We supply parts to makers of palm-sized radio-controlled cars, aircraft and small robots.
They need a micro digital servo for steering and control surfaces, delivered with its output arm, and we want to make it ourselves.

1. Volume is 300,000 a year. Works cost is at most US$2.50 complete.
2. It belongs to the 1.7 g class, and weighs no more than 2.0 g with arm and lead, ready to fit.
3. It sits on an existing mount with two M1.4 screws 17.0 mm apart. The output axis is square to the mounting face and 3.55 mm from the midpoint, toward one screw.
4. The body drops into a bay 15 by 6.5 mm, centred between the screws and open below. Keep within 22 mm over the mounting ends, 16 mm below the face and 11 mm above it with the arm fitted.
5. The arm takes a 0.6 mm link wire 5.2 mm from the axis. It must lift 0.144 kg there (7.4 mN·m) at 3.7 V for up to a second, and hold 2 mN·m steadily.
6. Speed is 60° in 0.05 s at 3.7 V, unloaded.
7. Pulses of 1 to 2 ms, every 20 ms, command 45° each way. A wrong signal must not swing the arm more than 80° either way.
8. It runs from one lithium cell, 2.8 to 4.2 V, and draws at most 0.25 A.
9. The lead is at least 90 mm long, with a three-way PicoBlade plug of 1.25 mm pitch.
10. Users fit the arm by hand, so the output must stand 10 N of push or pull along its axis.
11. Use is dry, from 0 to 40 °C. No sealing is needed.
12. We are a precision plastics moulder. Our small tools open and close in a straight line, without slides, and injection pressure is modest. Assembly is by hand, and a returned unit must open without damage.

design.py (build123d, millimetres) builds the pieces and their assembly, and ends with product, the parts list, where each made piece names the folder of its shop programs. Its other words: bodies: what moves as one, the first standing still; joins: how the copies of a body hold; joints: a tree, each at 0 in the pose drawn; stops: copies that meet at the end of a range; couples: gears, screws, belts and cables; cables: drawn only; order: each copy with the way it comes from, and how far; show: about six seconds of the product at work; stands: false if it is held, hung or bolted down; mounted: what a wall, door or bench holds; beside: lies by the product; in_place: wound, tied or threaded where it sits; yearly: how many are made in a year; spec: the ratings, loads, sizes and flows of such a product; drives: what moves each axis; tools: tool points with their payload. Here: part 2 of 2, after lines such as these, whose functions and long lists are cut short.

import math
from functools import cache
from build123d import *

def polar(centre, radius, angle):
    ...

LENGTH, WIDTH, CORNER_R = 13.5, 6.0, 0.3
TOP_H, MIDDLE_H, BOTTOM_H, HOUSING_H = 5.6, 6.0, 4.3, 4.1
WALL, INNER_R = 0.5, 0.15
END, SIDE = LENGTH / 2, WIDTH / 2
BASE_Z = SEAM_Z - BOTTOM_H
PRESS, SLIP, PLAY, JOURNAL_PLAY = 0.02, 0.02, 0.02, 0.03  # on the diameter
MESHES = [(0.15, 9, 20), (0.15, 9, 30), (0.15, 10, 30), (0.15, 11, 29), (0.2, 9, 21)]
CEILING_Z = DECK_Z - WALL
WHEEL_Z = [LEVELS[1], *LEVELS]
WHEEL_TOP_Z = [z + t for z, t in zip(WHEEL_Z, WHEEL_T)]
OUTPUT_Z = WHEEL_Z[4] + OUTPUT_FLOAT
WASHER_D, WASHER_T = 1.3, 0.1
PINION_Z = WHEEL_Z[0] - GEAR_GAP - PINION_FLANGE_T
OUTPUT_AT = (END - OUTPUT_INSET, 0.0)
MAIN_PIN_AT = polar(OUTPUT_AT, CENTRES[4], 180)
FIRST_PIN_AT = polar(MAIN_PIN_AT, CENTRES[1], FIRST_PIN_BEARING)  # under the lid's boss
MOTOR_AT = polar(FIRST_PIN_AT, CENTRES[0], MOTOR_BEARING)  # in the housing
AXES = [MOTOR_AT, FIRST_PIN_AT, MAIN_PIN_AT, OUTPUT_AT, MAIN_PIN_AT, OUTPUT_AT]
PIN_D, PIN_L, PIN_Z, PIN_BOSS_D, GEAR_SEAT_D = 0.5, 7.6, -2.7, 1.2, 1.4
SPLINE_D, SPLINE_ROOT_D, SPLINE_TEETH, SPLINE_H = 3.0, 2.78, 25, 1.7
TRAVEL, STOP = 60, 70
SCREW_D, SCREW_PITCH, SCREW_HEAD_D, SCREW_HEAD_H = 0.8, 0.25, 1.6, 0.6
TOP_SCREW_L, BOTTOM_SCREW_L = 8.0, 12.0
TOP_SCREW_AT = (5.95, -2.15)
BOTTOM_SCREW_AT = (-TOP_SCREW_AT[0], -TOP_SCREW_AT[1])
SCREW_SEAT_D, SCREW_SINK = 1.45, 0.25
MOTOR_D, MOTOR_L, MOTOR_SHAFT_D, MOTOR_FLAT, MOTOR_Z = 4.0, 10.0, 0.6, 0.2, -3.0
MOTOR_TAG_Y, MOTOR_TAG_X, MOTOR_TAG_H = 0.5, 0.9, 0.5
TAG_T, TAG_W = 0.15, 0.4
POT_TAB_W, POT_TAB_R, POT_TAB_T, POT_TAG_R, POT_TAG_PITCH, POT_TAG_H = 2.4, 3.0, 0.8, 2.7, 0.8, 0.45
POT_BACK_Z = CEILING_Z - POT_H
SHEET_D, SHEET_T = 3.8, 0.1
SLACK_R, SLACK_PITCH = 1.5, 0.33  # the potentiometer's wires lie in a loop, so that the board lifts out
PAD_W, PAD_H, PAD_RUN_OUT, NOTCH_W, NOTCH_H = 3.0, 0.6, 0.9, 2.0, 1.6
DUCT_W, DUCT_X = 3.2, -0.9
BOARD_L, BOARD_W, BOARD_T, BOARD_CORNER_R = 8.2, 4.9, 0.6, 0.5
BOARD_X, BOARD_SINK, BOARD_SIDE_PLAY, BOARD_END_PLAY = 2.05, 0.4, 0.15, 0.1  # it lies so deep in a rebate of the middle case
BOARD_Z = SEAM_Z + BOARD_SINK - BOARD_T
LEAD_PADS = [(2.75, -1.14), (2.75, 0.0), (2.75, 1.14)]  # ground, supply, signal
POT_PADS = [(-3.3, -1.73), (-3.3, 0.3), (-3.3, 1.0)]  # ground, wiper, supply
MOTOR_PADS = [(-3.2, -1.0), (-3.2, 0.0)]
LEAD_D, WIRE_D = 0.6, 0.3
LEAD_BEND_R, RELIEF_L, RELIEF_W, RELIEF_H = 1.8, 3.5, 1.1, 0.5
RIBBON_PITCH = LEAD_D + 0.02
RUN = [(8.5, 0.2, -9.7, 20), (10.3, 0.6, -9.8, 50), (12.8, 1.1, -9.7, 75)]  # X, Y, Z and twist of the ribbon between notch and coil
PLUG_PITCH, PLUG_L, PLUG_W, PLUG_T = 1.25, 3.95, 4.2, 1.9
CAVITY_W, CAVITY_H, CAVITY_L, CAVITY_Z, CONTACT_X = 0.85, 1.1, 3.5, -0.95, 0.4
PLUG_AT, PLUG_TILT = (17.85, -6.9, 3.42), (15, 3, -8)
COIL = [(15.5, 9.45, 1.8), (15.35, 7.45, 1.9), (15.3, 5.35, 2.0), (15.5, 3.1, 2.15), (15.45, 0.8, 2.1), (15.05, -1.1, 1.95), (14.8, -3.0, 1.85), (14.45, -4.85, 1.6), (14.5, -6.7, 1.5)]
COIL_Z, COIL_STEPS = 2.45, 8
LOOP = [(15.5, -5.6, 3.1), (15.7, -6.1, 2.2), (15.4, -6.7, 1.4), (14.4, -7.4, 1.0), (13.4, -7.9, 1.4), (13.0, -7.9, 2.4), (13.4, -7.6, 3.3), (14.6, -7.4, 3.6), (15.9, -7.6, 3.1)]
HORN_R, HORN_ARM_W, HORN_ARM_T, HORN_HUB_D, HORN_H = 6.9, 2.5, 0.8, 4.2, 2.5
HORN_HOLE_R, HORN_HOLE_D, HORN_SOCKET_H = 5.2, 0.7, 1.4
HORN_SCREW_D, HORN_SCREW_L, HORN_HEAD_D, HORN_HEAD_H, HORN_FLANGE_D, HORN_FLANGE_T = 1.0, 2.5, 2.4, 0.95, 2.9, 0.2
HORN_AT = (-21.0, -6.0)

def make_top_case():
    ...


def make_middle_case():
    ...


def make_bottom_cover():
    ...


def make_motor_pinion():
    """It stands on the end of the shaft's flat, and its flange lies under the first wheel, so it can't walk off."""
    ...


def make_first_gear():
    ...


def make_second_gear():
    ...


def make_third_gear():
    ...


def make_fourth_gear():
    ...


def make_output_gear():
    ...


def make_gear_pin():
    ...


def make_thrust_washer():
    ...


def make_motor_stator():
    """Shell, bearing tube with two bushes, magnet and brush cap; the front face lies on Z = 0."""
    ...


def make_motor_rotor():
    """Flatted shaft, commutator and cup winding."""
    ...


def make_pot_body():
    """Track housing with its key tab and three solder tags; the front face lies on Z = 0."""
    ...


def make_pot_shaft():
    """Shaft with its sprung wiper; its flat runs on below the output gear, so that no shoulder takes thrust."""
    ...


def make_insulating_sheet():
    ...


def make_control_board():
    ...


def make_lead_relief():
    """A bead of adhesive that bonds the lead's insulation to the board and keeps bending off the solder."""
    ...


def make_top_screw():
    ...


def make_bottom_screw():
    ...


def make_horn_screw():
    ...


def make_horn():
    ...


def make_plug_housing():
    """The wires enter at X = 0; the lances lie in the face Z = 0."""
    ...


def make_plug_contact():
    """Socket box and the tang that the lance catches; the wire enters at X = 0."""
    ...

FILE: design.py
def mesh_angles():
    """How far each gear is turned, from the motor to the output, so that all teeth mesh."""
    angles = [0.0]
    for k in reversed(range(len(MESHES))):
        _, pinion, wheel = MESHES[k]
        line = math.degrees(math.atan2(AXES[k][1] - AXES[k + 1][1], AXES[k][0] - AXES[k + 1][0]))
        angles.insert(0, (line + 180 + 180 / pinion + (line - angles[0]) * wheel / pinion) % (360 / pinion))
    return angles


SERVO = Location((0, 0, SIDE), (90, 0, 0))
PLUG = Location(PLUG_AT, PLUG_TILT)
FLOOR = Location()
ANGLES = mesh_angles()


def seat(at, z, angle=0.0):
    return SERVO * Location((*at, z), (0, 0, angle))


def point(x, y, z, frame=SERVO):
    return [round(v, 3) for v in (frame * Location((x, y, z))).position]


def way(x, y, z, frame=SERVO):
    return [round(v, 3) for v in ((frame * Location((x, y, z))).position - frame.position).normalized()]


def coil(offset):
    """Points along one wire of the coiled ribbon, which lies offset beside the middle one."""
    points = []
    for k in range((len(COIL) - 1) * COIL_STEPS + 1):
        turn = min(k // COIL_STEPS, len(COIL) - 2)
        share = k / COIL_STEPS - turn
        x, y, r = (a + (b - a) * share for a, b in zip(COIL[turn], COIL[turn + 1]))
        points.append((x + r * math.sin(share * math.tau), y + offset, COIL_Z + r * math.cos(share * math.tau)))
    return points


def lead_wire(k, finish):
    """From the board through the notch and the coil to the plug; k is -1 for ground, 0 for supply and 1 for signal."""
    x, y = LEAD_PADS[k + 1]
    bend_top = BASE_Z + NOTCH_H / 2 + LEAD_BEND_R
    bend_x, bend_z = polar((BOARD_X + x + LEAD_BEND_R, bend_top), LEAD_BEND_R, 225)
    twisted = [point(at_x, *polar((at_y, at_z), k * RIBBON_PITCH, -twist)) for at_x, at_y, at_z, twist in RUN]
    turns = coil(k * RIBBON_PITCH)
    if k < 0:
        turns[-COIL_STEPS:] = LOOP
    notch = point(END, k * RIBBON_PITCH, BASE_Z + NOTCH_H / 2)
    mouth = point(-0.1, k * PLUG_PITCH, CAVITY_Z, PLUG)
    path = [Vector(*p) for p in (notch, *twisted, *turns, mouth)]
    wound = [["case", point(*b, FLOOR), way(*((b - a).normalized() + (c - b).normalized()), FLOOR)] for a, b, c in zip(path, path[1:], path[2:])]
    return {"d": LEAD_D, "finish": finish, "through": [
        ["case", point(BOARD_X + x, y, BOARD_Z), way(0, 0, -1)],
        ["case", point(BOARD_X + x, y, bend_top), way(0, 0, -1)],
        ["case", point(bend_x, 0.35 * y + 0.65 * k * RIBBON_PITCH, bend_z), way(1, -0.3 * k, -1)],
        ["case", notch, way(1, 0, -0.1)],
        *wound,
        ["case", mouth, way(1, 0, 0, PLUG)],
        ["case", point(CONTACT_X, k * PLUG_PITCH, CAVITY_Z, PLUG), way(1, 0, 0, PLUG)]]}


def pot_wire(k, finish):
    """From the tag once round under the insulating sheet, side by side with the other two, and down to the board; k is -1 for ground, 0 for the wiper and 1 for supply."""
    x, y = POT_PADS[k + 1]
    tag_x, z, r = OUTPUT_AT[0] - POT_TAG_R, POT_BACK_Z - SHEET_T - WIRE_D / 2 - SLIP, SLACK_R + k * SLACK_PITCH
    turn_x = tag_x - 0.2 - (k + 1) * SLACK_PITCH / 2
    across = r - y
    return {"d": WIRE_D, "finish": finish, "through": [
        ["case", point(tag_x + TAG_T / 2, -k * POT_TAG_PITCH, z), way(1, 0.25 * k - 0.3, 0)],
        *[["case", point(*polar(OUTPUT_AT, r, angle), z), way(*polar((0, 0), 1, angle + 90), 0)] for angle in (-140, -85, -30, 30, 90)],
        ["case", point(turn_x, r, z), way(-1, 0, 0)],
        ["case", point(BOARD_X + x + 0.55, y + 0.45 * across, z - 0.25), way(-1, -0.8 * across, -0.6)],
        ["case", point(BOARD_X + x, y, BOARD_Z + BOARD_T), way(0, -0.1 * across, -1)]]}


def motor_wire(k, finish):
    x, y = MOTOR_PADS[k]
    tag_y, tag_z = MOTOR_AT[1] + (2 * k - 1) * MOTOR_TAG_Y, MOTOR_Z - MOTOR_L - MOTOR_TAG_H + 0.1
    duct_x, bend = DUCT_X - WALL - 0.4, 1.1
    corner_x, corner_z = polar((duct_x - bend, tag_z + bend), bend, -45)
    return {"d": WIRE_D, "finish": finish, "through": [
        ["case", point(MOTOR_AT[0] + MOTOR_TAG_X, tag_y, tag_z), way(1, 0, 0)],
        ["case", point(duct_x - bend, tag_y, tag_z), way(1, 0, 0)],
        ["case", point(corner_x, tag_y, corner_z), way(1, 0, 1)],
        ["case", point(duct_x, tag_y, tag_z + bend), way(0, 0, 1)],
        ["case", point(duct_x, tag_y, BASE_Z + WALL), way(0, 0, 1)],
        ["case", point(BOARD_X + x, y, BOARD_Z), way(0, 0, 1)]]}


if __name__ == "__main__":
    gear_pin, plug_contact = make_gear_pin(), make_plug_contact()
    assembly = Compound(children=[
        SERVO * make_middle_case(),  # Middle case-1
        SERVO * make_top_case(),  # Top case-1
        SERVO * make_bottom_cover(),  # Bottom cover-1
        *[seat(at, PIN_Z) * gear_pin for at in (FIRST_PIN_AT, MAIN_PIN_AT)],  # Gear pin
        seat(MOTOR_AT, MOTOR_Z) * make_motor_stator(),  # Motor stator-1
        seat(MOTOR_AT, MOTOR_Z, ANGLES[0]) * make_motor_rotor(),  # Motor rotor-1
        seat(MOTOR_AT, PINION_Z, ANGLES[0]) * make_motor_pinion(),  # Motor pinion-1
        seat(AXES[1], WHEEL_TOP_Z[0], ANGLES[1]) * Rot(180, 0, 0) * make_first_gear(),  # First gear-1
        seat(AXES[2], WHEEL_Z[1], ANGLES[2]) * make_second_gear(),  # Second gear-1
        seat(AXES[3], WHEEL_Z[2], ANGLES[3]) * make_third_gear(),  # Third gear-1
        seat(AXES[4], WHEEL_Z[3], ANGLES[4]) * make_fourth_gear(),  # Fourth gear-1
        seat(OUTPUT_AT, OUTPUT_Z - WASHER_T) * make_thrust_washer(),  # Thrust washer-1
        seat(OUTPUT_AT, OUTPUT_Z) * make_output_gear(),  # Output gear-1
        seat(OUTPUT_AT, CEILING_Z) * make_pot_body(),  # Potentiometer-1
        seat(OUTPUT_AT, CEILING_Z) * make_pot_shaft(),  # Potentiometer shaft-1
        seat(OUTPUT_AT, POT_BACK_Z - SHEET_T) * make_insulating_sheet(),  # Insulating sheet-1
        seat((BOARD_X, 0), BOARD_Z) * make_control_board(),  # Control board-1
        seat((BOARD_X, 0), BOARD_Z) * make_lead_relief(),  # Lead relief-1
        seat(TOP_SCREW_AT, TOP_H, 30) * make_top_screw(),  # Top screw-1
        seat(BOTTOM_SCREW_AT, BASE_Z + SCREW_SINK) * Rot(180, 0, 0) * make_bottom_screw(),  # Bottom screw-1
        PLUG * make_plug_housing(),  # Plug housing-1
        *[PLUG * Pos(CONTACT_X, k * PLUG_PITCH, CAVITY_Z) * plug_contact for k in (-1, 0, 1)],  # Plug contact
        Location((*HORN_AT, 0)) * make_horn(),  # Horn-1
        Location((*HORN_AT, HORN_H)) * make_horn_screw(),  # Horn screw-1
    ])

UP, DOWN = way(0, 0, 1), way(0, 0, -1)
MOTOR = "coreless DC motor 4 x 10, 3.7 V, 24 ohm, 35000 rpm, 0.14 mN m at stall, flatted 0.6 shaft"
POT = "rotary potentiometer 4.5 mm, 5 k linear, flatted 0.7 stainless shaft with 0.15 end float each way"
PICOBLADE = "plug Molex PicoBlade 51021-0300, 1.25 pitch, with three crimp contacts 50058 for 28 to 32 AWG, 0.8 A"
BLACK, NATURAL = "#17181b plastic", "#f1efe6 plastic"
TRAIN = ["rotor", "first gear", "second gear", "third gear", "fourth gear", "output"]
GEARS = ["Motor pinion-1", "First gear-1", "Second gear-1", "Third gear-1", "Fourth gear-1", "Output gear-1"]


def bought_screw(name, d, length, grams):
    return {"bought": f"{name} {d:g} x {length:g}, cross recess, nickel-plated", "material": "steel", "finish": "nickel", "grams": grams,
            "threads": [{"male": True, "d": d, "pitch": -SCREW_PITCH, "from": [0, 0, 0], "to": [0, 0, -length]}]}


product = {
    "name": "1.7 g digital micro servo",
    "yearly": 300000,
    "pieces": {
        "Top case": {"folder": "top_case", "material": "PA6", "finish": BLACK},
        "Middle case": {"folder": "middle_case", "material": "PA6", "finish": BLACK},
        "Bottom cover": {"folder": "bottom_cover", "material": "PA6", "finish": BLACK},
        # Nylon runs on acetal in the two fastest meshes and the last. The long pinions of the third and fourth gears fill only in nylon
        "Motor pinion": {"folder": "motor_pinion", "material": "PA6", "finish": NATURAL},
        "First gear": {"folder": "first_gear", "material": "acetal (POM)", "finish": NATURAL},
        "Second gear": {"folder": "second_gear", "material": "PA6", "finish": NATURAL},
        "Third gear": {"folder": "third_gear", "material": "PA6", "finish": NATURAL},
        "Fourth gear": {"folder": "fourth_gear", "material": "PA6", "finish": NATURAL},
        "Output gear": {"folder": "output_gear", "material": "acetal (POM)", "finish": NATURAL},
        "Horn": {"folder": "horn", "material": "PA6", "finish": NATURAL},
        "Gear pin": {"folder": "gear_pin", "material": "stainless steel 304", "finish": "stainless steel"},
        "Control board": {"folder": "control_board", "material": "FR4", "finish": "green plastic"},
        "Insulating sheet": {"folder": "insulating_sheet", "material": "PET", "finish": "clear"},
        "Motor stator": {"bought": MOTOR, "material": "steel", "finish": "nickel", "grams": 0.42},
        "Motor rotor": {"bought": MOTOR, "material": "copper", "finish": "copper", "grams": 0.09},
        "Potentiometer": {"bought": POT, "material": "bakelite", "finish": "#2f7d4a plastic", "grams": 0.08},
        "Potentiometer shaft": {"bought": POT, "material": "stainless steel 303", "finish": "stainless steel", "grams": 0.04},
        "Thrust washer": {"bought": "nylon shim washer 0.75 x 1.3 x 0.1", "material": "PA6", "finish": NATURAL, "grams": 0.001},
        "Lead relief": {"bought": "bead of neutral-cure silicone adhesive", "material": "silicone", "finish": "white rubber", "grams": 0.001},
        "Top screw": bought_screw("thread-forming pan head screw", SCREW_D, TOP_SCREW_L, 0.035),
        "Bottom screw": bought_screw("thread-forming pan head screw", SCREW_D, BOTTOM_SCREW_L, 0.05),
        "Horn screw": bought_screw("thread-forming flanged pan head screw", HORN_SCREW_D, HORN_SCREW_L, 0.045),
        "Plug housing": {"bought": PICOBLADE, "material": "PA6", "finish": "#f6f2ee plastic", "grams": 0.03},
        "Plug contact": {"bought": PICOBLADE, "material": "phosphor bronze", "finish": "tin", "grams": 0.01},
    },
    "bodies": {
        "case": ["Middle case-1"],
        "output": ["Output gear-1", "Potentiometer shaft-1"],
        **{body: [gear] for body, gear in zip(TRAIN[1:5], GEARS[1:5])},
        "rotor": ["Motor rotor-1", "Motor pinion-1"],
    },
    "joins": [
        ["Motor stator-1", "Middle case-1", "press"],
        ["Potentiometer-1", "Middle case-1", "glue"],  # its face to the deck
        ["Potentiometer-1", "Middle case-1", "snap"],
        ["Insulating sheet-1", "Potentiometer-1", "glue"],  # self-adhesive film
        ["Lead relief-1", "Control board-1", "glue"],
        ["Bottom cover-1", "Middle case-1", "snap"],
        ["Motor pinion-1", "Motor rotor-1", "press"],  # keyed by the shaft's flat and gripped by crush ribs
        # The output gear is keyed on the potentiometer's flat and slides along it, between the thrust washer and the top case's collar
    ],
    "joints": [
        {"name": "output", "type": "hinge", "on": "case", "moves": "output", "at": point(*OUTPUT_AT, TOP_H), "axis": UP, "range": [-TRAVEL, TRAVEL]},
        *[{"name": body, "type": "hinge", "on": "case", "moves": body, "at": point(*at, z), "axis": UP} for body, at, z in zip(TRAIN[:5], AXES, [MOTOR_Z, *WHEEL_Z])],
    ],
    "stops": [{"joint": "output", "at": at, "between": ["Output gear-1", "Top case-1"]} for at in (-STOP, STOP)],
    "couples": [{"follows": TRAIN[k], "drive": TRAIN[k + 1], "ratio": -MESHES[k][2] / MESHES[k][1], "between": [GEARS[k], GEARS[k + 1]]} for k in reversed(range(len(MESHES)))],
    # At stall, 0.14 mN m x 137 x 0.9 a greased mesh gives 11.3 mN m at 3.7 V (10 if dry) and 8.5 at 2.8 V; a full cell is throttled to 3.7 V.
    "drives": [{"joint": "output", "by": ["Motor stator-1", "Motor rotor-1"], "rated": 0.0074, "peak": 0.01, "speed": 1200, "brake": False}],
    # The load hangs at the horn's hole, once the horn is screwed on the output gear
    "tools": [{"on": "Output gear-1", "at": point(OUTPUT_AT[0] + HORN_HOLE_R, 0, TOP_H + SPLINE_H), "payload_kg": 0.144}],
    # One rail: 2.8 to 4.2 V from the receiver, 0.18 A at stall, by the plug (0.8 A) and the red and brown wires (32 AWG) to J1.
    # Command: pulses of 1 to 2 ms by the yellow wire to J1.3, and through R1 to the controller U1.
    # Motor: H-bridge U2 (1.8 A), from M1's lands by the red and blue wires through the housing's duct; the bridge also brakes it.
    # Potentiometer: across the rail at RV1, its wiper to U1's analogue input, by the black, white and red wires.
    # There is no brake, fan or stop button; taking the supply away stops the drive.
    "cables": [
        lead_wire(-1, "#7a3f2a plastic"), lead_wire(0, "#d8281c plastic"), lead_wire(1, "#f2a516 plastic"),
        pot_wire(-1, "black plastic"), pot_wire(0, "white plastic"), pot_wire(1, "red plastic"),
        motor_wire(0, "blue plastic"), motor_wire(1, "red plastic"),
    ],
    "order": [
        {"put": ["Middle case-1"]},
        {"put": ["Gear pin-1", "Gear pin-2"], "from": UP, "travel": 4},
        {"put": ["Potentiometer-1", "Potentiometer shaft-1"], "from": DOWN, "travel": 15},
        {"put": ["Insulating sheet-1"], "from": DOWN, "travel": 7},
        {"group": "motor", "steps": [{"put": ["Motor stator-1", "Motor rotor-1"]}, {"put": ["Motor pinion-1"], "from": UP, "travel": 3}]},
        {"put": ["@motor"], "from": DOWN, "travel": 10},
        # Teeth, pins, the potentiometer's shaft, the washer and the output's journal get a film of plastic-safe PTFE grease as the gears go on
        *[{"put": [copy], "from": UP, "travel": 8} for copy in (GEARS[2], GEARS[1], GEARS[3], GEARS[4], "Thrust washer-1", GEARS[5])],
        {"put": ["Top case-1"], "from": UP, "travel": 10},
        {"put": ["Top screw-1"], "from": UP, "travel": 10},
        # The lead is threaded through the cover's notch, and it and the potentiometer's wires are soldered on, before the board goes in;
        # the bead goes on with the lead, and the motor's wires are soldered with the board in place and laid along the can
        {"put": ["Control board-1"], "from": DOWN, "travel": 8},
        {"put": ["Lead relief-1"], "in_place": "poured"},
        {"put": ["Bottom cover-1"], "from": DOWN, "travel": 9},
        {"put": ["Bottom screw-1"], "from": DOWN, "travel": 18},
        # The contacts are crimped on the lead and then pushed into the housing
        {"put": ["Plug housing-1", "Plug contact-1", "Plug contact-2", "Plug contact-3"], "from": [0, 0, 1], "travel": 5},
        {"put": ["Horn-1"], "from": [0, 0, 1], "travel": 5},
        {"put": ["Horn screw-1"], "from": [0, 0, 1], "travel": 5},
    ],
    "show": [
        {"move": {"output": 45}, "seconds": 0.8},
        {"move": {"output": -45}, "seconds": 1.2},
        {"move": {"output": TRAVEL}, "seconds": 1.4},
        {"move": {"output": -TRAVEL}, "seconds": 1.6},
        {"move": {"output": 0}, "seconds": 1.0},
    ],
    "stands": False,
    "mounted": ["Top case-1"],  # by its ears
    "beside": ["Horn-1", "Horn screw-1"],  # the user fits them once the servo is centred
    "spec": {
        "grams": 1.8,
        "size": [None, None, WIDTH],
        "volts": 3.7,
        "watts": 0.6,
        "mates": [["Top case-1", "holes 17"]],
        "loads": [{"joint": "output", "newton_metres": 0.0074}],
    },
}
